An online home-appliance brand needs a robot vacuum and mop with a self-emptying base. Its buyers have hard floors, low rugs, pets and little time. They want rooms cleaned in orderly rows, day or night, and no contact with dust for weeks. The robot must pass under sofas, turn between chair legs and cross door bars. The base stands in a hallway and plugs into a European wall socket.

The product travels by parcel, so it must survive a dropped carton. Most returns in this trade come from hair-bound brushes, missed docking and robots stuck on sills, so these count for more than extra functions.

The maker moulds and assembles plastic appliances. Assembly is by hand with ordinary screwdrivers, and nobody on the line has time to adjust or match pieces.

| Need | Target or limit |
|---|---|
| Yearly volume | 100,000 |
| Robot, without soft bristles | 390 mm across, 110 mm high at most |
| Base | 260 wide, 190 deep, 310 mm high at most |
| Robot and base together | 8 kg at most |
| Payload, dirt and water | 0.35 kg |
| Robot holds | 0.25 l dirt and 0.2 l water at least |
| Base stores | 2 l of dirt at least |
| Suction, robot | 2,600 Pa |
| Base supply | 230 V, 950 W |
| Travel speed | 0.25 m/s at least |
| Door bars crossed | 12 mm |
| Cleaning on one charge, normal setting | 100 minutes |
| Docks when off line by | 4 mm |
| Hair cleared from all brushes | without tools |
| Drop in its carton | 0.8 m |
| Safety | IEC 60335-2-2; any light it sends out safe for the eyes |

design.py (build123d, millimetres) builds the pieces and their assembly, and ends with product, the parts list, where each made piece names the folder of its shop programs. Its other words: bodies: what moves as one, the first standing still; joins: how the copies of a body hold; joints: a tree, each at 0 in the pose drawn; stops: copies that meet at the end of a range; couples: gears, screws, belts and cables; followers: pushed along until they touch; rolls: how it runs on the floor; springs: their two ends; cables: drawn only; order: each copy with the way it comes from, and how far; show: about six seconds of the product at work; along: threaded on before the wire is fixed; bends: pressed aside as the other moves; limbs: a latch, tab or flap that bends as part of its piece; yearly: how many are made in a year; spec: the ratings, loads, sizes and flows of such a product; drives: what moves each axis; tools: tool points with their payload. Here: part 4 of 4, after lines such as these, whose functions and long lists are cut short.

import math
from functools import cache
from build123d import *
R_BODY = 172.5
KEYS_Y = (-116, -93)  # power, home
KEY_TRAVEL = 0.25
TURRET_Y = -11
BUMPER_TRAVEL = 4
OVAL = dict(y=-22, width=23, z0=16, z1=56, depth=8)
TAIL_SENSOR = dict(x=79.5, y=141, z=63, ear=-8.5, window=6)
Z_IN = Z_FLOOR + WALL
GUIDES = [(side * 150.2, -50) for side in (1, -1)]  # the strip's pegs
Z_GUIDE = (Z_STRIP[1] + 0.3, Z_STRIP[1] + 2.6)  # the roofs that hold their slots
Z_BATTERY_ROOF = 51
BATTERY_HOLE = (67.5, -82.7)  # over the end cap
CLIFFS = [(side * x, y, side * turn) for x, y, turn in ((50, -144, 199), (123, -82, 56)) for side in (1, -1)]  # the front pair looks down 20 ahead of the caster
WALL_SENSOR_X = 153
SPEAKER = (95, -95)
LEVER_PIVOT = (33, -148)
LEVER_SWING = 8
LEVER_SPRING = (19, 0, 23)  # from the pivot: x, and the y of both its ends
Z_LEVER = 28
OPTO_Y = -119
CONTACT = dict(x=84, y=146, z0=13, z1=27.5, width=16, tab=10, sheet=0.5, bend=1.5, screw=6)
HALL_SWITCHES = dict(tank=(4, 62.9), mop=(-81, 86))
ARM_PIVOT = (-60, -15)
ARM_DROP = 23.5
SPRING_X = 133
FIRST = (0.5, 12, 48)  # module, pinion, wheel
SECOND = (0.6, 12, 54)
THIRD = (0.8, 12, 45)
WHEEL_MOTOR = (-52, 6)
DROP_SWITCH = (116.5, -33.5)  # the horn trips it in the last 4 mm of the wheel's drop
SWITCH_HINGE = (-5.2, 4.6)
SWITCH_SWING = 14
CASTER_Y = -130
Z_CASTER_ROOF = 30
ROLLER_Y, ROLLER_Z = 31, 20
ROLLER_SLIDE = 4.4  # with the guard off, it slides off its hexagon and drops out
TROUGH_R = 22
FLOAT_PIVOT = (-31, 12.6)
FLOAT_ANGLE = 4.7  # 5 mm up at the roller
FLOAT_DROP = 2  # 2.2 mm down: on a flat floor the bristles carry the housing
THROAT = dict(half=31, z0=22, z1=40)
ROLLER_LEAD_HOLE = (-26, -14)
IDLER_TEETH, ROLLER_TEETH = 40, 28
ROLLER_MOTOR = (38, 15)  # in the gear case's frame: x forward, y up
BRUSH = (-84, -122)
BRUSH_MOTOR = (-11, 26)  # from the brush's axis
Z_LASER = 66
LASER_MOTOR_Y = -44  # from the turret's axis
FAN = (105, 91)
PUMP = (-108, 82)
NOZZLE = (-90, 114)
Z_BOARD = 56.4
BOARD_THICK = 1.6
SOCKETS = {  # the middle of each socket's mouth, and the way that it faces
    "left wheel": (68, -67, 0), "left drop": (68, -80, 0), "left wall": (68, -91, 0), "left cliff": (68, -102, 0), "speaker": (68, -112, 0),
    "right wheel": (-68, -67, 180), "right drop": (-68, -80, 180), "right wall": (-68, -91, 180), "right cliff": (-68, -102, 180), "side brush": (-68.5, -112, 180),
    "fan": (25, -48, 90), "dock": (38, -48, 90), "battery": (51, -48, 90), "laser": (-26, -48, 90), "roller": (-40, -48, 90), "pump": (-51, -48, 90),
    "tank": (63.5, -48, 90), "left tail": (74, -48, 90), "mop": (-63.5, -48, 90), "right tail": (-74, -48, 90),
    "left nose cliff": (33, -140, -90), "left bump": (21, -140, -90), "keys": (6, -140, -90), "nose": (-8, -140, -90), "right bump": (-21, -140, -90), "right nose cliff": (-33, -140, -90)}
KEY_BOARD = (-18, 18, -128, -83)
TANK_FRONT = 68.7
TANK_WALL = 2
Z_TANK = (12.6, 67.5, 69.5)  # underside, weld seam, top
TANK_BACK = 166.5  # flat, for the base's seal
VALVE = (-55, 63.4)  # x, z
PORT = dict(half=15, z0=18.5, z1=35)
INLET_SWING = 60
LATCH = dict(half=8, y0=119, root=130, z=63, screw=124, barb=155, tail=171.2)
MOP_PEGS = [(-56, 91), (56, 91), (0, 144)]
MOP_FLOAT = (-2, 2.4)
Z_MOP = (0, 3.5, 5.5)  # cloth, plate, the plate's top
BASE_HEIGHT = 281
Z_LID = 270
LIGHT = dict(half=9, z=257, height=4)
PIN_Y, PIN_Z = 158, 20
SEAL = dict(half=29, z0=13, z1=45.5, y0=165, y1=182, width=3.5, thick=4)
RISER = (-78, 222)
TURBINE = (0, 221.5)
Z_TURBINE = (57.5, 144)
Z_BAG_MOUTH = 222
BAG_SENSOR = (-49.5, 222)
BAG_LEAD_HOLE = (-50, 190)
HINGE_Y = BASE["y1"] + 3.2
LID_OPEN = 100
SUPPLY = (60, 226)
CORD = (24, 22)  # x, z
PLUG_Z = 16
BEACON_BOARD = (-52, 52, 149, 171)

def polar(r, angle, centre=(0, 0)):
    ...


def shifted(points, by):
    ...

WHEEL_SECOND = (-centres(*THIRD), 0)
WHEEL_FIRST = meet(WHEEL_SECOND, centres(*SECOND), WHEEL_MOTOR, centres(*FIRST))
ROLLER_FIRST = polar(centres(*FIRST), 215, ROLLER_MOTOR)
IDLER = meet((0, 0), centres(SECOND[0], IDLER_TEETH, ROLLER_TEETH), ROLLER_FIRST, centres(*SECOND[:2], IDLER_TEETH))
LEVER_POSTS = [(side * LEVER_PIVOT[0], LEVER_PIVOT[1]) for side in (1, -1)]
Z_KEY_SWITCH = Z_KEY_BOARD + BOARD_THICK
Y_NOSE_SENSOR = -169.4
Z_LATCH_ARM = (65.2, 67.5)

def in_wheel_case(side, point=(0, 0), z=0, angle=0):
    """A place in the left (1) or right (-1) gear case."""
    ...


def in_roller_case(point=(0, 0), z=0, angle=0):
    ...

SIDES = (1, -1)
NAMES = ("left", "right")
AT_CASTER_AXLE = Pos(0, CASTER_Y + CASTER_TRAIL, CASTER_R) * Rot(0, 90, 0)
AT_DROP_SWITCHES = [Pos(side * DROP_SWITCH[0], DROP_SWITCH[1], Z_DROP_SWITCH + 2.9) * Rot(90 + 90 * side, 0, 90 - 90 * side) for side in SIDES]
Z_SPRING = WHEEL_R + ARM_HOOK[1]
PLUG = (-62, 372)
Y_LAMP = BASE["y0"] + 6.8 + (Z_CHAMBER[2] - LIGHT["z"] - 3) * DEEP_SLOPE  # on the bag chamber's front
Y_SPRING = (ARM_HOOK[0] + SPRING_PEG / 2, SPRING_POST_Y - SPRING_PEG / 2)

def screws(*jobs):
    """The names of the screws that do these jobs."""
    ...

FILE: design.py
# The product

UP, DOWN, FORE, AFT = [0, 0, 1], [0, 0, -1], [0, -1, 0], [0, 1, 0]
MATT, SATIN, GLOSS, SMOKE = "#1b1b1c plastic", "#262627 plastic", "#050506 plastic", "#2a2a30 plastic"
GREY, NATURAL, TEAL = "dark grey plastic", "white plastic", "#19b5b0 plastic"
WHEEL_RATIOS = [-stage[2] / stage[1] for stage in (THIRD, SECOND, FIRST)]  # 67.5 in all: 6,000 rpm gives 0.32 m/s
ROLLER_RATIOS = [-ROLLER_TEETH / IDLER_TEETH, -IDLER_TEETH / SECOND[1], -FIRST[2] / FIRST[1]]  # 9.3 in all: 12,000 rpm gives 1,290
TRIP = 320


def made(material, finish, *names, **more):
    return {name: {"folder": name.lower().replace(" ", "_"), "material": material, "finish": finish, **more} for name in names}


def bought(name, finish, material, grams, **more):
    return {"bought": name, "finish": finish, "material": material, "grams": grams, **more}


def face_threads(d, pitch, apart):
    return [{"male": False, "d": d, "pitch": pitch, "from": [x, 0, 0], "to": [x, 0, -4]} for x in (apart / 2, -apart / 2)]


def copies(name, *numbers):
    return [f"{name}-{k}" for k in numbers]


def one(*names):
    return [f"{name}-1" for name in names]


def put(names, way=None, travel=40, **more):
    return {"put": [names] if isinstance(names, str) else names, **({"from": way, "travel": travel} if way else {}), **more}


def group(name, *steps):
    return {"group": name, "steps": list(steps)}


def hinge(name, on, at, axis, **more):
    return {"name": name, "type": "hinge", "on": on, "moves": name, "at": list(at), "axis": axis, **more}


def slide(name, on, at, axis, travel, **more):
    return {"name": name, "type": "slide", "on": on, "moves": name, "at": list(at), "axis": axis, "range": [0, travel], **more}


def lead(d, colour, body, *points):
    """A cable through points on that body; a point may name another body first."""
    places = [Vector(*point[-3:]) for point in points]
    ways = [(places[min(k + 1, len(places) - 1)] - place).normalized() if k == 0 else (place - places[k - 1]).normalized() if k == len(places) - 1
            else ((places[k + 1] - place).normalized() + (place - places[k - 1]).normalized()).normalized() for k, place in enumerate(places)]
    return {"d": d, "finish": colour, "through": [[point[0] if len(point) > 3 else body, list(point[-3:]), [round(v, 3) for v in way]] for point, way in zip(points, ways)]}


def twin(cable):
    d, side, cores = cable["d"] / 2, Vector(cable["through"][0][2]).cross(Vector(0, 0.01, 1)), ([], [])
    for body, place, way in cable["through"]:
        side = (side - Vector(way) * side.dot(Vector(way))).normalized()
        for core, sign in zip(cores, SIDES):
            core.append([body, [round(v, 2) for v in Vector(place) + side * sign * d / 2], way])
    return [{"d": d, "finish": finish, "through": core} for finish, core in zip((cable["finish"], "black plastic"), cores)]


def harness(socket, d, colour, *points):
    """A lead from a socket of the main board."""
    x, y, way = SOCKETS[socket]
    z = Z_BOARD + BOARD_THICK + 2.5
    return lead(d, f"{colour} plastic", "chassis", (*polar(-2, way, (x, y)), z), (*polar(4, way, (x, y)), z), *points)


def wheel_module(k, name, side):
    """Bodies, joints, couples, joins, steps and leads of one drive wheel."""
    title, out, inward, across = name.title(), [side, 0, 0], [-side, 0, 0], [1, 0, 0]
    case, cover, carrier = one(f"{title} gear case", f"{title} gear cover", f"{title} wheel carrier")
    motor, shaft, pinion, first, second, output, bush, hub, tyre, pivot, spring, switch, feeler = (f"{piece}-{k}" for piece in (
        "Wheel motor", "Wheel motor shaft", "Wheel pinion", "First gear", "Second gear", "Output gear", "Wheel bush", "Wheel hub", "Tyre", "Pivot shaft", "Wheel spring", "Lever switch", "Switch lever"))
    pins = copies("Gear pin", 2 * k - 1, 2 * k)
    arm, wheel, train = f"{name} arm", f"{name} wheel", [f"{name} {part}" for part in ("wheel", "second gear", "first gear", "motor")]
    at = lambda point: in_wheel_case(side, point, 6).position
    return dict(
        bodies={arm: [case, cover, motor, bush, *pins, *screws(f"{name} case", f"{name} motor")], wheel: [output, hub, tyre, *screws(wheel)], train[1]: [second], train[2]: [first], train[3]: [shaft, pinion],
                f"{name} switch": [feeler]},
        joints=[hinge(arm, "chassis", at(ARM_PIVOT), [-1, 0, 0], range=[0, ARM_DROP], lifted=True),
                *(hinge(body, arm, at(point), across) for body, point in zip(train, ((0, 0), WHEEL_SECOND, WHEEL_FIRST, WHEEL_MOTOR))),
                hinge(f"{name} switch", "chassis", (AT_DROP_SWITCHES[k - 1] * Pos(*SWITCH_HINGE)).position, [0, 0, side], range=[0, SWITCH_SWING])],
        followers=[{"joint": f"{name} switch", "between": [feeler, case], "toward": -1}],
        stops=[{"joint": arm, "at": angle, "between": [case, carrier]} for angle in (0, ARM_DROP)],
        couples=[{"follows": b, "drive": a, "ratio": ratio, "between": list(pair)} for a, b, ratio, pair in zip(train, train[1:], WHEEL_RATIOS, ((second, output), (first, second), (pinion, first)))],
        springs=[{"copy": spring, "from": [arm, [side * SPRING_X, Y_SPRING[0], Z_SPRING]], "to": ["chassis", [side * SPRING_X, Y_SPRING[1], Z_SPRING]]}],
        drives=[{"joint": wheel, "by": [motor, shaft], "rated": 0.2, "peak": 0.5, "speed": 530}],
        # The bush is pressed down to its shoulder and the pivot to its head; the motor's shaft and the pivot are knurled.
        joins=[[bush, case, "press"], [pinion, shaft, "press"], [tyre, hub, "overmould"], [pivot, carrier, "press"]],
        order=[group(f"{name} tyre", put(hub), put(tyre, out)),
               group(arm, put(case), put(bush, inward, 15), put(pins, out, 20), put([motor, shaft], inward, 20), put(screws(f"{name} motor"), out, 20), put(pinion, out, 20), put(output, out, 35),
                     put(first, out, 20), put(second, out, 20), put(cover, out, 15), put(screws(f"{name} case"), out, 15), put(f"@{name} tyre", inward, 25), put(screws(wheel), inward, 20)),
               group(f"{name} module", put(carrier), put(f"@{arm}", DOWN, 70), put(pivot, out, 65), put(spring, UP, 20), put([switch, feeler], UP, 15), put(screws(f"{name} switch"), UP, 15))],
        # The motor's lead arches over the carrier, and pays out as the wheel drops.
        leads=[harness(wheel, 3, "blue", (side * 82, -69, 63), (side * 91, -68, 67), (side * 96, -60, 70), (side * 96, -51, 68), (side * 95, -47, 62), (side * 93.5, -46, 55), (arm, side * 92, -46, 48.5)),
                harness(f"{name} drop", 1.8, "orange", (side * 94, -76, 62), (side * 102, -58, 64), (side * 103, -40, 64.4), (side * (DROP_SWITCH[0] - 6.2), DROP_SWITCH[1] + 1, 64.4)),
                harness(f"{name} wall", 2, "yellow", (side * 118, -85, 61), (side * 146, -56, 61), (side * 152.5, -31, 61), (side * WALL_SENSOR_X, OVAL["y"], 54)),
                harness(f"{name} cliff", 2, "white", (side * 102, -93, 58.5), (side * 120, -84, 44), (side * CLIFFS[2][0], CLIFFS[2][1], Z_IN + 11)),
                harness(f"{name} nose cliff", 2, "white", (side * 40, -149, 55), (side * 54, -144, 44), (side * 56.7, -141.7, 34), (side * 56.7, -141.7, Z_IN + 11)),
                harness(f"{name} bump", 2, "grey", (side * 22, -149, 54), (side * 26, -141, 47), (side * 32, -126, 42), (side * LEVER_PIVOT[0], OPTO_Y - 1, Z_LEVER + 4.2)),
                harness(f"{name} tail", 1.8, "purple", (side * 72, -30, 63.5), (side * 56, 5, 64.5), (side * 52, 32, 64.5), (side * 70, 36, 70), (side * 88, 58, 70), (side * 91, 76, 70.5), (side * 93, 112, 70.5),
                        (side * 94, 130, 66), (side * 90, 139, 62), (side * (TAIL_SENSOR["x"] + 4), TAIL_SENSOR["y"] - 1, 62))])


WHEELS = [wheel_module(k, name, side) for k, (name, side) in enumerate(zip(NAMES, SIDES), 1)]
of_wheels = lambda key: [item for module in WHEELS for item in module[key]]
LASER = "laser ranger 360 deg, class 1, 5 V 2 W, with belt motor, coils and optical link"
ROLLER_TRAIN = ("roller", "idler", "roller first gear", "roller motor")
CLEANING = lambda turns: {"roller": 1080 * turns, "side brush": 540 * turns, "laser": 720 * turns, "fan": 2160 * turns}
RIBBONS = [
    *of_wheels("leads"),
    harness("speaker", 1.8, "red", (80, -111, 55), (86, -106, 36), (SPEAKER[0], SPEAKER[1] - 4, Z_IN + 5)),
    harness("side brush", 2, "red", (-83, -109, 63), (-90, -100, 61), (*shifted([BRUSH_MOTOR], BRUSH)[0], 53)),
    # The leads to the top shell and the bumper have slack, so that they are plugged in while these are held 100 away.
    harness("keys", 2, "white", (9, -151, 64), (16, -147, 69.5), (36, -128, 69.5), (48, -100, 69.5), (44, -82, 69.5), (30, -84, 69.5), (26, -110, 69.5), (19, -133, 69.5), (4, -135, 69.5), (0, KEY_BOARD[2] + 2, 69)),
    harness("nose", 2, "yellow", (-9, -151, 56), (-11, -147, 48), (-13, -135, 46), (-12, -117, 46), (0, -110, 46), (12, -117, 46), (12, -140, 46), (3, -155, 45.5), ("bumper", 0, Y_NOSE_SENSOR + 4.4, 45)),
    harness("battery", 3.6, "red", (58, -37, 59), (71, -39, 54), (80, -52, 51.5), (81, -70, 52), (78, -80, 53), (BATTERY_HOLE[0] + 2.9, BATTERY_HOLE[1], Z_BATTERY_ROOF + 1.5)),
    harness("tank", 1.8, "grey", (61, -30, 63), (48, 8, 63), (40, 40, 63), (24, 56, 63), (13, 62, 64), (HALL_SWITCHES["tank"][0] + 4, HALL_SWITCHES["tank"][1], 65)),
    harness("mop", 1.8, "grey", (-67, -31, 63), (-89, 5, 63), (-90, 54, 63), (-88, 67, 58), (-84, 79, 42), (*HALL_SWITCHES["mop"], 30), (*HALL_SWITCHES["mop"], Z_IN + 10)),
    harness("laser", 2.4, "white", (-23, -35, 63), (-20, TURRET_Y - 16, Z_LASER - 2.5)),
    harness("roller", 2.4, "red", (-36, -32, 63), (-29, -20, 63.5), (*ROLLER_LEAD_HOLE, 57), (-28, -11, 48), ("roller housing", -35, -9, 43), ("roller housing", -42, -8, 42.5)),
    harness("fan", 3, "yellow", (36, -33, 63), (76, -24, 63), (92, 15, 63), (90, 55, 64), (83, 66, 56), (82, 68, 36), (86, 73, 24), (92, 80, 22)),
    harness("pump", 1.8, "blue", (-62, -33, 62), (-92, 5, 62), (-95, 54, 63), (-101, 66, 55), (PUMP[0], PUMP[1] - 13, 40), (PUMP[0], PUMP[1] - 13, 28.5)),
    # The three leads of the upper tower end in keyed plugs, and have slack, so that they are plugged in while it is held 120 above the lower housing.
    lead(4.4, "brown plastic", "base", (SUPPLY[0] + 10, 244, 42), (73, 246, 56), (86, 244, 95), (90, 236, 125), (90, 222, 132), (90, 210, 122), (84, 208, 90), (70, 212, 58), (52, 220, 47), (37, 222, 46),
         (30, 222, 53), (28.5, TURBINE[1], Z_TURBINE[0] + 9)),
    lead(2.6, "red plastic", "base", (SUPPLY[0], 204, 42), (SUPPLY[0], 200, 56), (54, 186, 84), (38, 180, 94), (26, 175, 94), (25, BEACON_BOARD[3] - 2, 94)),
    lead(1.6, "white plastic", "base", (-9, BEACON_BOARD[3] - 2, 94), (-9, 175, 97), (-4, 171, 103), (20, 163, 108), (60, 164, 108), (76, 162, 118), (62, 157, 130), (20, 153, 131), (4, 147, 133), (0, 137, 135),
         (0, 133.7, 143), (0, 133.6, 152), (0, 133.1, 200), (0, 132.8, 244), (0, Y_LAMP - 1, LIGHT["z"] - 3)),
    lead(1.8, "grey plastic", "base", (-24, BEACON_BOARD[3] - 2, 94), (-27, 176, 96), (-48, 175, 98), (-74, 168, 102), (-80, 162, 118), (-70, 160, 132), (-60, 166, 124), (-56, 178, 114), (-51, 188, 122),
         (*BAG_LEAD_HOLE, 135), (*BAG_LEAD_HOLE, 149), (-48, 196, 155), (-42.5, 210, 154), (-43, 217, 153), (BAG_SENSOR[0] + 2.2, 221, 153)),
]

product = {
    "name": "Robot vacuum and mop with self-emptying base",
    "yearly": 100000,
    "pieces": {
        **made("PC-ABS V0", MATT, "Chassis"),
        **made("ABS", MATT, "Top shell", "Turret collar", "Turret cap", "Bumper strip", "Battery cover", "Pivot cover", "Fan duct", "Left wheel carrier", "Right wheel carrier", "Wheel hub",
               "Roller housing", "Roller core", "Roller end", "Mop plate", "Base lid", "Lid liner", "Bag holder", "Dust duct", "Inlet spout"),
        **made("ABS", SATIN, "Bumper"),
        **made("ABS", "#141415 plastic", "Front panel"),
        **made("ABS V0", MATT, "Lower housing", "Upper housing", "Bag chamber"),
        **made("ABS", GREY, "Left gear case", "Right gear case", "Roller gear case"),
        **made("PA6", GREY, "Left gear cover", "Right gear cover", "Roller gear cover"),
        **made("PC", SMOKE, "Tank body", "Tank top", "Filter lid"),
        **made("ABS", TEAL, "Roller guard"),
        **made("PC", GLOSS, "Top panel", "Key", "Turret inlay", "Front window", "Side window", "Beacon pane"),
        **made("PC", "#40e0d8 plastic", "Light guide"),
        **made("PC", "clear", "Duct cover"),
        **made("PP V0", GREY, "Motor shroud"),
        **made("acetal (POM)", NATURAL, "First gear", "Output gear", "Roller gear", "Bumper lever", "Caster roller"),
        **made("acetal (POM)", MATT, "Caster fork", "Bearing cap", "Tank latch"),
        **made("PA6", "#e8dfc0 plastic", "Wheel pinion", "Roller pinion", "Second gear", "Idler gear"),
        **made("PA6", MATT, "Brush hub", "Cord clamp"),
        **made("TPE", "dark grey rubber", "Tyre", "Filter lid seal"),
        **made("silicone", "dark grey rubber", "Bellows", "Emptying flap", "Inlet flap", "Fill plug"),
        **made("rubber EPDM", "black rubber", "Guard lip", "Motor mount"),
        **made("foam", "dark grey foam", "Duct gasket", "Exhaust foam", "Prefilter", "Lid gasket", "Motor filter", "Exhaust filter", "Inlet seal", "Motor seal", "Bag gasket"),
        **made("phosphor bronze", "nickel", "Charging contact"),
        **made("cold-heading steel C10C", "zinc steel", "Caster stem"),
        **made("stainless steel 304", "stainless steel", "Wheel spring", "Bumper spring", "Mop spring"),
        **made("FR4", "green plastic", "Main board", "Key board", "Beacon board"),
        "Wheel motor": bought("DC motor RS-370 14.4 V 6000 rpm 3 W with Hall encoder and knurled shaft", "zinc steel", "steel", 57, threads=face_threads(3, 0.5, 17)),
        "Wheel motor shaft": bought("DC motor RS-370 14.4 V 6000 rpm 3 W with Hall encoder and knurled shaft", "steel", "steel", 2.5),
        "Roller motor": bought("DC motor RS-385 14.4 V 12000 rpm 14 W with knurled shaft", "zinc steel", "steel", 80, threads=face_threads(2.5, 0.45, 16)),
        "Roller motor shaft": bought("DC motor RS-385 14.4 V 12000 rpm 14 W with knurled shaft", "steel", "steel", 1.4),
        "Brush gearmotor": bought("geared DC motor for a side brush, 14.4 V 1.5 W, 40:1, 180 rpm, with felt washer and grooved hexagon shaft", GREY, "ABS", 58),
        "Brush output": bought("geared DC motor for a side brush, 14.4 V 1.5 W, 40:1, 180 rpm, with felt washer and grooved hexagon shaft", NATURAL, "acetal", 4),
        "Fan scroll": bought("brushless blower motor 14.4 V 25 W 27000 rpm 2600 Pa with driver", NATURAL, "PBT", 105),
        "Fan impeller": bought("brushless blower motor 14.4 V 25 W 27000 rpm 2600 Pa with driver", GREY, "PBT", 25),
        "Laser base": bought(LASER, MATT, "ABS", 105),
        "Laser head": bought(LASER, "#0c5f63 plastic", "ABS", 72),
        "Laser pulley": bought(LASER, NATURAL, "acetal", 0.5),
        "Laser belt": bought("round stretch belt 1.5 x 185", "black rubber", "rubber", 1),
        "Turbine": bought("universal vacuum motor 230 V 950 W with two ball bearings and thermal cut-out, double insulated", "zinc steel", "steel", 860),
        "Turbine rotor": bought("universal vacuum motor 230 V 950 W with two ball bearings and thermal cut-out, double insulated", "aluminium", "steel", 380),
        "Pump": bought("peristaltic water pump 5 V 0.5 W, 5 ml/min", NATURAL, "PP", 20),

        "Battery": bought("lithium-ion battery pack 4S2P 18650, 14.4 V 5200 mAh, with protection board, thermistor and blade connector", "blue plastic", "lithium cells", 400),
        "Supply": bought("enclosed power supply 24 W, 230 V to 24 V 1 A, class II, with mains fuse 6.3 A, power switch relay 10 A and terminals", MATT, "PC V0", 170),
        "Plug": bought("mains plug CEE 7/17, 250 V 16 A, two poles, moulded on its cord", MATT, "PVC", 40),
        "Cord bush": bought("snap-in cord grommet for 5.6 mm cord, with flats", MATT, "PA6", 2),
        "Dock pin": bought("spring-loaded charging contact 2 A, 6 mm stroke, in a snap-in holder with push-on terminal", "nickel", "PA6", 2),
        "Status lamp": bought("LED module, teal, 5 V 0.1 W", NATURAL, "FR4", 1),
        "Speaker": bought("loudspeaker 28 mm, 8 ohm 1 W", "zinc steel", "steel", 7),
        "Cliff sensor": bought("infrared cliff sensor 3.3 V", GLOSS, "PC", 2),
        "Wall sensor": bought("infrared wall sensor 3.3 V", GLOSS, "PC", 7),
        "Docking sensor": bought("infrared docking and obstacle sensor 3.3 V", GLOSS, "FR4", 3),
        "Tail sensor": bought("infrared docking receiver 38 kHz, 3.3 V", GLOSS, "PC", 1),
        "Hall switch": bought("Hall switch sensor 3.3 V, 3 mT", MATT, "PBT", 1),
        "Magnet": {"bought": "MAGNET 6x3"},
        "Light gate": bought("slotted optical sensor 3.3 V", MATT, "PC", 1),
        "Lever switch": bought("lever microswitch 12.8 x 6.5, 1 A", MATT, "PBT", 1),
        "Switch lever": bought("lever microswitch 12.8 x 6.5, 1 A", "stainless steel", "stainless steel", 0.2),
        "Bag sensor": bought("infrared reflective sensor 5 V", GLOSS, "PC", 1),
        "Key switch": bought("tactile switch 6 x 6 x 4.3", MATT, "PBT", 0.2),
        "Key plunger": bought("tactile switch 6 x 6 x 4.3", MATT, "PBT", 0.05),
        "Water probe": bought("snap-in water probe for 2 x 4 hose", NATURAL, "acetal", 0.3),
        "Water valve": bought("self-sealing silicone grommet with flange and bead, for 2 x 4 hose", "dark grey rubber", "silicone", 0.3),
        "Riser": bought("rigid ABS pipe 36 x 2, cut to length and chamfered", GREY, "ABS", 25),
        "Riser seal": bought("rubber push-fit seal for 36 pipe", "black rubber", "rubber", 3),
        "Lead grommet": bought("rubber grommet 1.9 x 5", "black rubber", "rubber", 0.1),
        "Battery socket": bought("snap-in blade battery connector, 3 poles, 8 A", MATT, "PA6", 1.5),
        "Mop bush": bought("rubber bush 3.3 x 7 x 3", "black rubber", "rubber", 0.1),
        "Mop stud": bought("ball-head snap stud 3 x 15, knurled", "stainless steel", "stainless steel", 0.9),
        "Nozzle": bought("snap-in drip nozzle for 2 x 4 hose", NATURAL, "acetal", 0.3),
        "Filter": bought("pleated HEPA filter 68 x 53 x 8 with soft rim", NATURAL, "paper", 9),
        "Bag": bought("dust bag 3 l with plastic collar", "white fabric", "fabric", 27),
        "Bag collar": bought("dust bag 3 l with plastic collar", NATURAL, "PP", 8),
        "Mop cloth": bought("microfibre mop cloth with self-adhesive hook tape", "grey fabric", "fabric", 22),
        "Tuft": bought("nylon bristle tuft", "#3a3a3a plastic", "PA6", 0.5),
        "Bristle row": bought("nylon bristle strip", "#3a3a3a plastic", "PA6", 4),
        "Roller blade": bought("rubber sweeper strip", "#19b5b0 rubber", "rubber", 3),
        "Wheel bush": bought("sintered bronze bush 8 x 11 x 6", "bronze", "bronze", 1.8),
        "Roller bush": bought("sintered bronze bush 8 x 11 x 3", "bronze", "bronze", 0.9),
        "Bearing inner ring": {"bought": "BEARING 683"},
        "Bearing outer ring": {"bought": "BEARING 683"},
        "Gear pin": {"bought": "ISO2338 2x12"},
        **{name: bought(f"steel pin {size}, knurled at one end", "steel", "steel", grams) for name, size, grams in (
            ("Pivot shaft", "3 x 60 with head", 3.4), ("Caster axle", "3 x 22", 1.2), ("Roller pin", "3 x 20", 1.1), ("Hinge pin", "2.5 x 20", 0.8))},
        "E-clip": {"bought": "DIN6799 3.2"},
        "Washer": {"bought": "ISO7089 M2.5"},
        "Foot": {"bought": "FOOT 10x3"},
        **{f"Screw {size}": {"bought": f"TAPPING {size}"} for size in ("2.9x9.5", "2.9x13", "2.2x6.5", "2.2x13", "2x12")},
        **{f"Screw {size}": {"bought": f"ISO7045 {size}"} for size in ("M3x5", "M2.5x5")},
    },
    "bodies": {
        "chassis": one("Chassis"),
        **{name: parts for module in WHEELS for name, parts in module["bodies"].items()},
        "caster swivel": one("Caster fork", "Caster stem", "E-clip", "Caster axle"),
        "caster roller": one("Caster roller"),
        "roller housing": [*one("Roller housing", "Roller guard", "Guard lip", "Roller gear case", "Roller gear cover", "Roller motor", "Roller bush", "Bearing outer ring", "Bearing cap"),
                           *copies("Gear pin", 5, 6), *screws("roller cover", "roller case", "roller motor")],
        "roller": [*one("Roller gear", "Roller core", "Roller pin", "Bearing inner ring"), *(copy for name in ("Roller end", "Bristle row", "Roller blade") for copy in copies(name, 1, 2))],
        "idler": one("Idler gear"),
        "roller first gear": ["First gear-3"],
        "roller motor": one("Roller motor shaft", "Roller pinion"),
        "side brush": [*one("Brush output", "Brush hub"), *copies("Tuft", 1, 2, 3)],
        "laser": one("Laser head"),
        "laser motor": one("Laser pulley"),
        "fan": one("Fan impeller"),
        "bumper": [*one("Bumper", "Bumper strip", "Front window", "Docking sensor"), *copies("Side window", 1, 2), *screws("strip")],
        "left lever": ["Bumper lever-1"],
        "right lever": ["Bumper lever-2"],
        "power key": ["Key-1", "Key plunger-1"],
        "home key": ["Key-2", "Key plunger-2"],
        "tank": [*one("Tank body", "Tank top", "Filter lid", "Filter lid seal", "Prefilter", "Filter", "Fill plug", "Water valve", "Emptying flap", "Inlet flap", "Tank latch", "Magnet"), *copies("Mop bush", 1, 2, 3), *screws("latch")],
        "mop": [*one("Mop plate", "Mop cloth"), "Magnet-2", *copies("Mop stud", 1, 2, 3), *copies("Mop spring", 1, 2, 3)],
        "base": [*one("Lower housing", "Upper housing", "Front panel", "Light guide", "Status lamp", "Lid gasket", "Bag chamber", "Bag holder", "Bag gasket", "Motor filter", "Motor seal", "Turbine", "Motor mount",
                      "Motor shroud", "Riser", "Riser seal", "Dust duct", "Duct cover", "Inlet spout", "Inlet seal", "Lead grommet", "Exhaust filter", "Beacon pane", "Beacon board", "Supply", "Cord bush", "Cord clamp", "Plug", "Bag sensor"),
                 *copies("Hinge pin", 1, 2), *copies("Dock pin", 1, 2), *copies("Foot", 1, 2, 3, 4), *screws("tower", "duct", "shroud", "holder", "supply", "cord clamp", "beacon", "bag sensor")],
        "turbine": one("Turbine rotor"),
        "lid": one("Base lid", "Lid liner"),
        "bag": one("Bag", "Bag collar"),
    },
    "joins": [
        *of_wheels("joins"),
        *([f"{a}-1", f"{b}-1", "glue"] for a, b in (
            ("Top panel", "Top shell"), ("Turret inlay", "Turret cap"), ("Front window", "Bumper"), ("Docking sensor", "Front window"), ("Speaker", "Chassis"), ("Duct gasket", "Fan duct"), ("Exhaust foam", "Fan scroll"),
            ("Mop cloth", "Mop plate"), ("Light guide", "Front panel"), ("Status lamp", "Bag chamber"), ("Lid gasket", "Bag chamber"), ("Motor seal", "Bag chamber"),
            ("Exhaust filter", "Lower housing"), ("Beacon pane", "Lower housing"), ("Front panel", "Upper housing"), ("Lid liner", "Base lid"),
            ("Guard lip", "Roller guard"), ("Inlet spout", "Dust duct"), ("Inlet seal", "Inlet spout"), ("Riser", "Dust duct"), ("Bag gasket", "Bag holder"), ("Magnet", "Tank top"))),
        *([f"{a}-1", f"{b}-1", "press"] for a, b in (
            ("Caster stem", "Caster fork"), ("Caster axle", "Caster fork"), ("Bellows", "Chassis"), ("Roller pinion", "Roller motor shaft"),
            ("Roller bush", "Roller gear case"), ("Bearing inner ring", "Roller pin"), ("Bearing outer ring", "Bearing cap"), ("Filter lid seal", "Tank top"),
            ("Fill plug", "Tank top"), ("Riser seal", "Bag chamber"), ("Lead grommet", "Bag chamber"),
            ("Motor mount", "Motor shroud"), ("Filter", "Tank top"))),
        # The strips' feet are cemented in the core's grooves and the mop's bushes in their seats, and the tufts are potted in the side brush's hub.
        *([copy, other, how] for many, other, how in (
            (copies("Roller end", 1, 2), "Roller core-1", "glue"),
            (copies("Bristle row", 1, 2) + copies("Roller blade", 1, 2), "Roller core-1", "glue"), (copies("Tuft", 1, 2, 3), "Brush hub-1", "glue"), (copies("Key switch", 1, 2), "Key board-1", "solder"),
            (copies("Mop bush", 1, 2, 3), "Tank body-1", "glue"), (copies("Mop stud", 1, 2, 3), "Mop plate-1", "press"), (["Magnet-2"], "Mop plate-1", "glue"),
            (copies("Side window", 1, 2), "Bumper-1", "glue"), (copies("Dock pin", 1, 2), "Lower housing-1", "snap"), (one("Emptying flap", "Inlet flap", "Water valve"), "Tank body-1", "snap"),
            (copies("Hinge pin", 1, 2), "Upper housing-1", "press"), (copies("Foot", 1, 2, 3, 4), "Lower housing-1", "glue")) for copy in many),
        ["Roller pin-1", "Roller end-2", "press"], ["Cord bush-1", "Lower housing-1", "snap"], ["Roller guard-1", "Roller housing-1", "snap"], ["Brush hub-1", "Brush output-1", "snap"], ["Tank top-1", "Tank body-1", "weld"],
        *([f"{name}-1", "Chassis-1", "snap"] for name in ("Water probe", "Nozzle", "Battery socket")), ["Filter lid seal-1", "Filter lid-1", "overmould"], ["Motor filter-1", "Bag chamber-1", "rests"],
    ],
    "joints": [
        *of_wheels("joints"),
        hinge("caster swivel", "chassis", (0, CASTER_Y, Z_CASTER_ROOF + 5), UP),
        hinge("caster roller", "caster swivel", AT_CASTER_AXLE.position, [1, 0, 0]),
        hinge("roller housing", "chassis", (0, *FLOAT_PIVOT), [1, 0, 0], range=[-FLOAT_DROP, FLOAT_ANGLE], holds_by="load", lifted=True),
        *(hinge(body, "roller housing", in_roller_case(point, 6).position, [1, 0, 0]) for body, point in zip(ROLLER_TRAIN, ((0, 0), IDLER, ROLLER_FIRST, ROLLER_MOTOR))),
        hinge("side brush", "chassis", (*BRUSH, 18), UP),
        hinge("laser", "chassis", (0, TURRET_Y, Z_LASER + 7), UP),
        hinge("laser motor", "chassis", (0, TURRET_Y + LASER_MOTOR_Y, Z_LASER), UP),
        hinge("fan", "chassis", (*FAN, 30), UP),
        # A knock at one side also slews the bumper on its two pegs, and swings that side's lever alone
        slide("bumper", "chassis", (0, GUIDES[0][1], Z_GUIDE[0]), AFT, BUMPER_TRAVEL),
        *(hinge(f"{name} lever", "chassis", (*post, Z_LEVER), [0, 0, side], range=[0, LEVER_SWING]) for name, side, post in zip(NAMES, SIDES, LEVER_POSTS)),
        # The switch's own dome lifts each key again
        *(slide(f"{name} key", "chassis", (0, y, Z_KEY_SWITCH + 3), DOWN, KEY_TRAVEL, holds_by="hand") for name, y in zip(("power", "home"), KEYS_Y)),
        slide("tank", "chassis", (0, 110, Z_IN), AFT, 115, comes_out=True, after={"latch": 4.6}, holds_by=["Tank latch-1", "Top shell-1"]),
        slide("mop", "tank", (0, 110, Z_TANK[0]), UP, MOP_FLOAT[1], range=list(MOP_FLOAT), lifted=True),
        # The base stands free on the floor and the robot only backs up against it
        slide("base", "chassis", (0, 200, 40), AFT, TRIP, loose=True),
        hinge("turbine", "base", (*TURBINE, 100), UP),
        # Its weight lays the lid on the gasket, and the vacuum draws it tight; open, it rests past centre.
        hinge("lid", "base", (0, HINGE_Y, Z_LID), [-1, 0, 0], range=[0, LID_OPEN], holds_by="hand"),
        slide("bag", "base", (RISER[0] + 23, RISER[1], 200), UP, 125, comes_out=True, after={"lid": LID_OPEN}, holds_by="hand"),
    ],
    "stops": [
        *of_wheels("stops"),
        {"joint": "roller housing", "at": -FLOAT_DROP, "between": ["Roller housing-1", "Pivot cover-1"]},
        {"joint": "roller housing", "at": FLOAT_ANGLE, "between": ["Roller housing-1", "Chassis-1"]},
        *({"joint": "bumper", "at": at, "between": ["Bumper strip-1", "Chassis-1"]} for at in (0, BUMPER_TRAVEL)),
        {"joint": "mop", "at": MOP_FLOAT[0], "between": ["Mop stud-1", "Mop bush-1"]},
        {"joint": "mop", "at": MOP_FLOAT[1], "between": ["Mop plate-1", "Tank body-1"]},
        {"joint": "lid", "at": LID_OPEN, "between": ["Base lid-1", "Upper housing-1"]},
    ],
    "couples": [
        *of_wheels("couples"),
        *({"follows": b, "drive": a, "ratio": ratio, "between": list(pair)} for a, b, ratio, pair in zip(
            ROLLER_TRAIN, ROLLER_TRAIN[1:], ROLLER_RATIOS, (("Idler gear-1", "Roller gear-1"), ("First gear-3", "Idler gear-1"), ("Roller pinion-1", "First gear-3")))),
        {"follows": "laser motor", "drive": "laser", "between": ["Laser pulley-1", "Laser head-1"], "belt": "Laser belt-1"},
    ],
    "followers": [*of_wheels("followers"), *({"joint": f"{name} lever", "between": [f"Bumper lever-{k}", "Bumper-1"], "toward": -1} for k, name in enumerate(NAMES, 1))],
    "springs": [
        *of_wheels("springs"),
        *({"copy": f"Bumper spring-{k}", "from": [f"{name} lever", [side * (LEVER_PIVOT[0] + LEVER_SPRING[0]), LEVER_PIVOT[1], Z_LEVER]],
           "to": ["chassis", [side * (LEVER_PIVOT[0] + LEVER_SPRING[0]), LEVER_PIVOT[1] + LEVER_SPRING[2], Z_LEVER]]} for k, (name, side) in enumerate(zip(NAMES, SIDES), 1)),
        *({"copy": f"Mop spring-{k}", "from": ["mop", [*peg, Z_MOP[2]]], "to": ["tank", [*peg, Z_TANK[0]]]} for k, peg in enumerate(MOP_PEGS, 1)),
    ],
    "limbs": [
        {"name": "latch", "of": "Tank latch-1", "box": [[-10, LATCH["root"] + 2, 50], [10, 175, 75]], "at": [0, LATCH["root"] + 2, sum(Z_LATCH_ARM) / 2], "axis": [-1, 0, 0], "range": [0, 4.6]},
        {"name": "flap", "of": "Emptying flap-1", "box": [[-20, -1, 10], [20, 3, PORT["z1"] + 0.5]], "at": [0, TANK_BACK + 0.4, PORT["z1"] + 0.5], "axis": [1, 0, 0], "range": [0, 50]},
        {"name": "inlet flap", "of": "Inlet flap-1", "box": [[-40, -1, -60], [40, 3, THROAT["z1"] + 1 - Z_TANK[1]]], "at": [0, TANK_FRONT + TANK_WALL + 0.8, THROAT["z1"] + 1], "axis": [1, 0, 0], "range": [0, INLET_SWING]},
    ],
    # The bellows is buttoned into the housing and flexes with it
    "bends": [["Bellows-1", "Roller housing-1"]],
    "rolls": {"along": FORE, "wheels": [["left wheel", "Tyre-1"], ["right wheel", "Tyre-2"], ["caster roller", "Caster roller-1"]]},
    "drives": [
        *of_wheels("drives"),
        {"joint": "roller", "by": ["Roller motor-1", "Roller motor shaft-1"], "rated": 0.07, "peak": 0.2, "speed": 7700},
        {"joint": "side brush", "by": ["Brush gearmotor-1", "Brush output-1"], "rated": 0.03, "peak": 0.1, "speed": 1080},
        {"joint": "laser", "by": ["Laser base-1", "Laser pulley-1"], "rated": 0.004, "peak": 0.01, "speed": 1800},
        {"joint": "fan", "by": ["Fan scroll-1", "Fan impeller-1"], "rated": 0.007, "peak": 0.014, "speed": 162000},
        {"joint": "turbine", "by": ["Turbine-1", "Turbine rotor-1"], "rated": 0.2, "peak": 0.5, "speed": 180000},
    ],
    "tools": [{"on": "Tank body-1", "at": [0, 115, 35], "payload_kg": 0.35}],
    # Supply rails
    # Robot, 14.4 V 5 A from the battery through fuse F1 and the main switch Q6, which the power key or the dock turns on and the controller holds; off, nothing draws from the pack.
    #   On it: both wheel motors (H-bridges U4 and U5, 1.2 A each at stall; the "wheel" leads also carry the encoders), the roller motor (Q1, "roller"; a shunt has it cut at 2.5 A),
    #   the side brush (Q2, 0.4 A, "side brush"; the same shunt, read while Q1 is off, has it cut at a stall) and the fan (own driver, 1.8 A, "fan", with speed and tacho wires).
    # Robot, 5 V 1.5 A from the converter U2, which the dock also feeds: the pump (Q3, "pump"), the speaker (Q5, "speaker") and, through a switch, the navigation module and the laser (its motor: Q4, "laser").
    # Robot, 3.3 V 0.4 A from the regulator U3: controller, radio, inertial sensor, and the "cliff", "wall", "nose", "tail", "bump", "drop", "tank", "mop" and "keys" leads, each on an input of its own.
    # Charging, 24 V 0.6 A: dock pins, charging contacts, the "dock" leads, a charger chip that holds 0.7 A and then 16.8 V by itself and wakes a flat pack, fuse F1, battery.
    # There is no emergency stop: the power key, a cliff or a dropped wheel makes the controller cut all drives, and the pack has its own protection.
    # Base, 230 V 4.2 A: cord, the supply's fuse and relay, turbine. Base, 24 V 1 A from the supply: beacon board, which switches the relay and the dock pins,
    #   lights the status lamp and reads the bag sensor.
    "cables": [
        *(core for ribbon in RIBBONS for core in twin(ribbon)),
        *(harness("dock", 1.6, colour, *way, (side * 84, 56, 63), (side * 79, 67, 54), (side * 78, 71, 32), (side * 77.5, 92, 25), (side * 77.2, 115, 24), (side * 77.2, 130, 28), (side * 78.5, 137, 30), (side * 80.5, 140, CONTACT["z1"]))
          for side, colour, way in ((1, "red", [(46, -35, 62), (72, -18, 62), (85, 15, 62)]), (-1, "black", [(30, -35, 62), (0, -32, 62), (-55, -30, 62), (-86, 5, 62)]))),
        # Water: dip tube, probe to pump, pump to nozzle
        lead(4, "clear", "tank", (VALVE[0], TANK_FRONT + 8, VALVE[1]), (VALVE[0], 82, 62.5), (VALVE[0], 95, 54), (VALVE[0], 101, 36), (VALVE[0], 102, 17)),
        lead(4, "clear", "chassis", (VALVE[0], 58, VALVE[1]), (VALVE[0], 52, VALVE[1]), (-67, 40, 65), (-80, 52, 66), (-83, 70, 65), (-96, 90, 55), (PUMP[0] + 3.5, PUMP[1] + 13, 42), (PUMP[0] + 3.5, PUMP[1] + 13, 35)),
        lead(4, "clear", "chassis", (PUMP[0] - 3.5, PUMP[1] + 13, 35), (PUMP[0] - 3.5, PUMP[1] + 13, 42), (-102, 105, 55), (*NOZZLE, 42), (*NOZZLE, Z_IN + 8.5)),
        # Base
        lead(5.6, "black rubber", "base", (PLUG[0] + 14, PLUG[1] - 14, PLUG_Z), (-25, 335, 7), (12, 318, 9), (CORD[0], 298, CORD[1]), (CORD[0], 290, CORD[1]), (CORD[0], 275, CORD[1]), (CORD[0], 262, CORD[1]), (CORD[0] + 3, 252, CORD[1]), (SUPPLY[0] - 22, 246, CORD[1])),
        *(lead(1.6, f"{colour} plastic", "base", (9 + side, BEACON_BOARD[3] - 2, 94), (9 + 3 * side, 174, 95), (side * 26, 175, 96), (side * 48, 176, 91), (side * 70, 178, 68), (side * 82, 181, 32), (side * CONTACT["x"], 178, 22),
               (side * CONTACT["x"], PIN_Y + 14, PIN_Z)) for side, colour in zip(SIDES, ("red", "black"))),
    ],
    "order": [
        *of_wheels("order"),
        group("roller gearbox", put("Roller gear case-1"), put("Roller bush-1", [1, 0, 0], 10), put(copies("Gear pin", 5, 6), [-1, 0, 0], 20), put(one("Roller motor", "Roller motor shaft"), [1, 0, 0], 20),
              *(put(names, [-1, 0, 0], 30) for names in (screws("roller motor"), "Roller pinion-1", "First gear-3", "Idler gear-1", "Roller gear-1", "Roller gear cover-1", screws("roller cover")))),
        group("roller", put("Roller core-1"), put("Roller end-1", [-1, 0, 0], 20), put("Roller end-2", [1, 0, 0], 20), put("Bristle row-1", UP, 25), put("Bristle row-2", DOWN, 25),
              put("Roller blade-1", FORE, 25), put("Roller blade-2", AFT, 25),
              *(put(names, [1, 0, 0], 20) for names in ("Roller pin-1", one("Bearing inner ring", "Bearing outer ring"), "Bearing cap-1"))),
        group("guard", put("Roller guard-1"), put("Guard lip-1", DOWN, 10)),
        group("roller module", put("Roller housing-1"), put("@roller gearbox", [-1, 0, 0], 50), put(screws("roller case"), [-1, 0, 0], 25)),
        group("caster", put("Caster fork-1"), put("Caster stem-1", DOWN), put("Caster roller-1", DOWN, 25), put("Caster axle-1", [1, 0, 0], 45)),
        *(group(f"{name} lever", put(f"Bumper lever-{k}"), put(f"Bumper spring-{k}", AFT, 10)) for k, name in enumerate(NAMES, 1)),
        group("fan duct", put("Fan duct-1"), put("Duct gasket-1", [-1, 0, 0], 10)),
        group("fan", put(one("Fan scroll", "Fan impeller")), put("Exhaust foam-1", [1, 0, 0], 10)),
        group("laser", put(one("Laser base", "Laser head", "Laser pulley")), put("Laser belt-1", in_place="wound")),
        group("key board", put("Key board-1"), put(["Key switch-1", "Key plunger-1"], UP, 10), put(["Key switch-2", "Key plunger-2"], UP, 10)),
        group("top", put("Top shell-1"), put("@key board", DOWN, 20), put(copies("Tail sensor", 1, 2), DOWN, 65), put(screws("key board", "tail sensors"), DOWN, 15),
              put("Key-1", UP, 15), put("Key-2", UP, 15), put("Top panel-1", UP, 15), put("Turret collar-1", UP, 15),
              put("Turret cap-1", UP, 15), put(screws("turret"), DOWN, 20), put("Turret inlay-1", UP, 10)),
        group("bumper", put("Bumper-1"), put("Front window-1", AFT, 15), put("Side window-1", [-1, 0, 0], 15), put("Side window-2", [1, 0, 0], 15), put("Docking sensor-1", AFT, 15)),
        group("side brush", put("Brush hub-1"), put(copies("Tuft", 1, 2, 3), DOWN, 10)),
        group("filter lid", put("Filter lid-1"), put("Filter lid seal-1", UP, 10)),
        group("mop", put("Mop plate-1"), put([*copies("Mop stud", 1, 2, 3), "Magnet-2"], UP, 15), put(copies("Mop spring", 1, 2, 3), UP, 20), put("Mop cloth-1", DOWN, 10)),
        group("tank", put("Tank body-1"), put("Water valve-1", FORE, 15), put("Emptying flap-1", AFT, 10), put("Inlet flap-1", path=[[0, 5, 0], [0, 0, 60]]), *(put(names, UP, 30) for names in (
            "Tank top-1", "Magnet-1", "Tank latch-1", screws("latch"), "Prefilter-1", "Filter-1", "@filter lid", "Fill plug-1")), put(copies("Mop bush", 1, 2, 3), DOWN, 10), put("@mop", DOWN, 15)),
        group("turbine", put("Motor shroud-1"), put("Motor mount-1", UP, 95), put(one("Turbine", "Turbine rotor"), UP, 95)),
        group("holder", put("Bag holder-1"), put("Bag gasket-1", [1, 0, 0], 15)),
        group("chamber", put("Bag chamber-1"), put(one("Motor seal", "Lead grommet", "Riser seal"), DOWN, 15), put("@turbine", DOWN, 25), put(screws("shroud"), DOWN, 100), put("Status lamp-1", FORE, 10),
              *(put(names, UP, 125) for names in ("@holder", screws("holder"), "Bag sensor-1", screws("bag sensor"), "Motor filter-1", "Lid gasket-1"))),
        group("upper tower", put("Upper housing-1"), put("@chamber", UP, 225)),
        group("front panel", put("Front panel-1"), put("Light guide-1", AFT, 10)),
        group("lid", put("Base lid-1"), put("Lid liner-1", DOWN, 10)),
        group("base", put("Lower housing-1"), put(copies("Foot", 1, 2, 3, 4), DOWN, 10), put("Dust duct-1", UP, 145), put("Duct cover-1", DOWN, 10), put(screws("duct"), DOWN, 15), put("Inlet spout-1", FORE, 60), put("Inlet seal-1", FORE, 60),
              put(copies("Dock pin", 1, 2), FORE, 30), put("Cord bush-1", AFT, 15), put("Exhaust filter-1", path=[[0, -6, 0], [0, 0, 145]]), put("Beacon pane-1", path=[[0, 3, 0], [0, 0, 70]]),
              *(put(names, UP, 145) for names in ("Supply-1", "Cord clamp-1", screws("supply", "cord clamp"), "Beacon board-1", screws("beacon"), "Riser-1")), put("@upper tower", UP, 120), put(screws("tower"), DOWN, 150),
              put("@front panel", FORE, 15), put(one("Bag", "Bag collar"), UP, 125), put("@lid", UP, 20), put("Hinge pin-1", [1, 0, 0], 30), put("Hinge pin-2", [-1, 0, 0], 30), put("Plug-1", UP, 20)),
        put("Chassis-1"),
        *(put(names, UP, 70) for names in ([*copies("Cliff sensor", 1, 2, 3, 4), *copies("Wall sensor", 1, 2), *copies("Charging contact", 1, 2), *copies("Hall switch", 1, 2), "Speaker-1", "Nozzle-1"],
                                           screws("wall sensors", "contacts", "cliff sensors", "hall switches"), "@left lever", "@right lever", copies("Washer", 1, 2), screws("levers"))),
        put(copies("Light gate", 1, 2), path=[[0, 5, 0], [0, 0, 60]]), put(screws("gates"), UP, 60), put("Water probe-1", AFT, 20),
        put("@caster", DOWN, 45), put("E-clip-1", path=[[-8, 0, 0], [0, 0, 40]]),
        put("@left module", UP, 75), put("@right module", UP, 75), put(screws("left carrier", "right carrier"), DOWN, 15),
        put("@roller module", DOWN, 60), put("Pivot cover-1", DOWN, 15), put(screws("pivot cover"), DOWN, 15), put("Bellows-1", AFT, 25),
        put("Battery socket-1", DOWN, 45), put("Battery-1", DOWN, 45), put("Battery cover-1", DOWN, 15), put(screws("cover"), DOWN, 15),
        *(put(names, UP, 70) for names in (one("Brush gearmotor", "Brush output"), "Pump-1", "@fan", "@fan duct", screws("gearmotor", "pump", "fan"), "Main board-1", screws("board"), "@laser", screws("laser"))),
        put("@top", UP, 90), put(screws("shell"), DOWN, 60), put("@bumper", FORE, 210), put("Bumper strip-1", DOWN, 15), put(screws("strip"), DOWN, 15),
        put("@roller", path=[[ROLLER_SLIDE, 0, 0], [0, 0, -50]]), put("@guard", DOWN, 25), put("@side brush", DOWN, 15), put("@tank", AFT, 115), put("@base", AFT, 80),
    ],
    "show": [
        {"move": {"roll": TRIP, "base": TRIP, "inlet flap": INLET_SWING, **CLEANING(1)}, "seconds": 2.2, "steady": True},
        {"move": {"bumper": BUMPER_TRAVEL, "roller housing": FLOAT_ANGLE, **CLEANING(1.2)}, "seconds": 0.4, "steady": True},
        {"move": {"bumper": 0, "roller housing": 0, "caster swivel": 180, **CLEANING(1.4)}, "seconds": 0.4, "steady": True},
        {"move": {"roll": 0, "base": 0, "inlet flap": 0, **CLEANING(2)}, "seconds": 1.8, "steady": True},
        {"move": {"flap": 50, "turbine": 3600}, "seconds": 0.6},
        {"move": {"flap": 0, "lid": LID_OPEN}, "seconds": 1},
    ],
    "spec": {"grams": 6980, "size": [2 * R_BODY, None, BASE_HEIGHT], "volts": 230, "watts": 950,
             "flows": [{"of": "air", "bar": 0.026, "in": [0, ROLLER_Y + TROUGH_R, 31], "out": [0, TANK_FRONT + 26, 26], "open": {"inlet flap": INLET_SWING}, "bore": 12},  # roller to tank
                       {"of": "air", "bar": 0.2, "in": [0, SEAL["y0"] + 8, 27], "out": [RISER[0] + 24, RISER[1], Z_BAG_MOUTH], "bore": 20}]},  # emptying port to bag
}
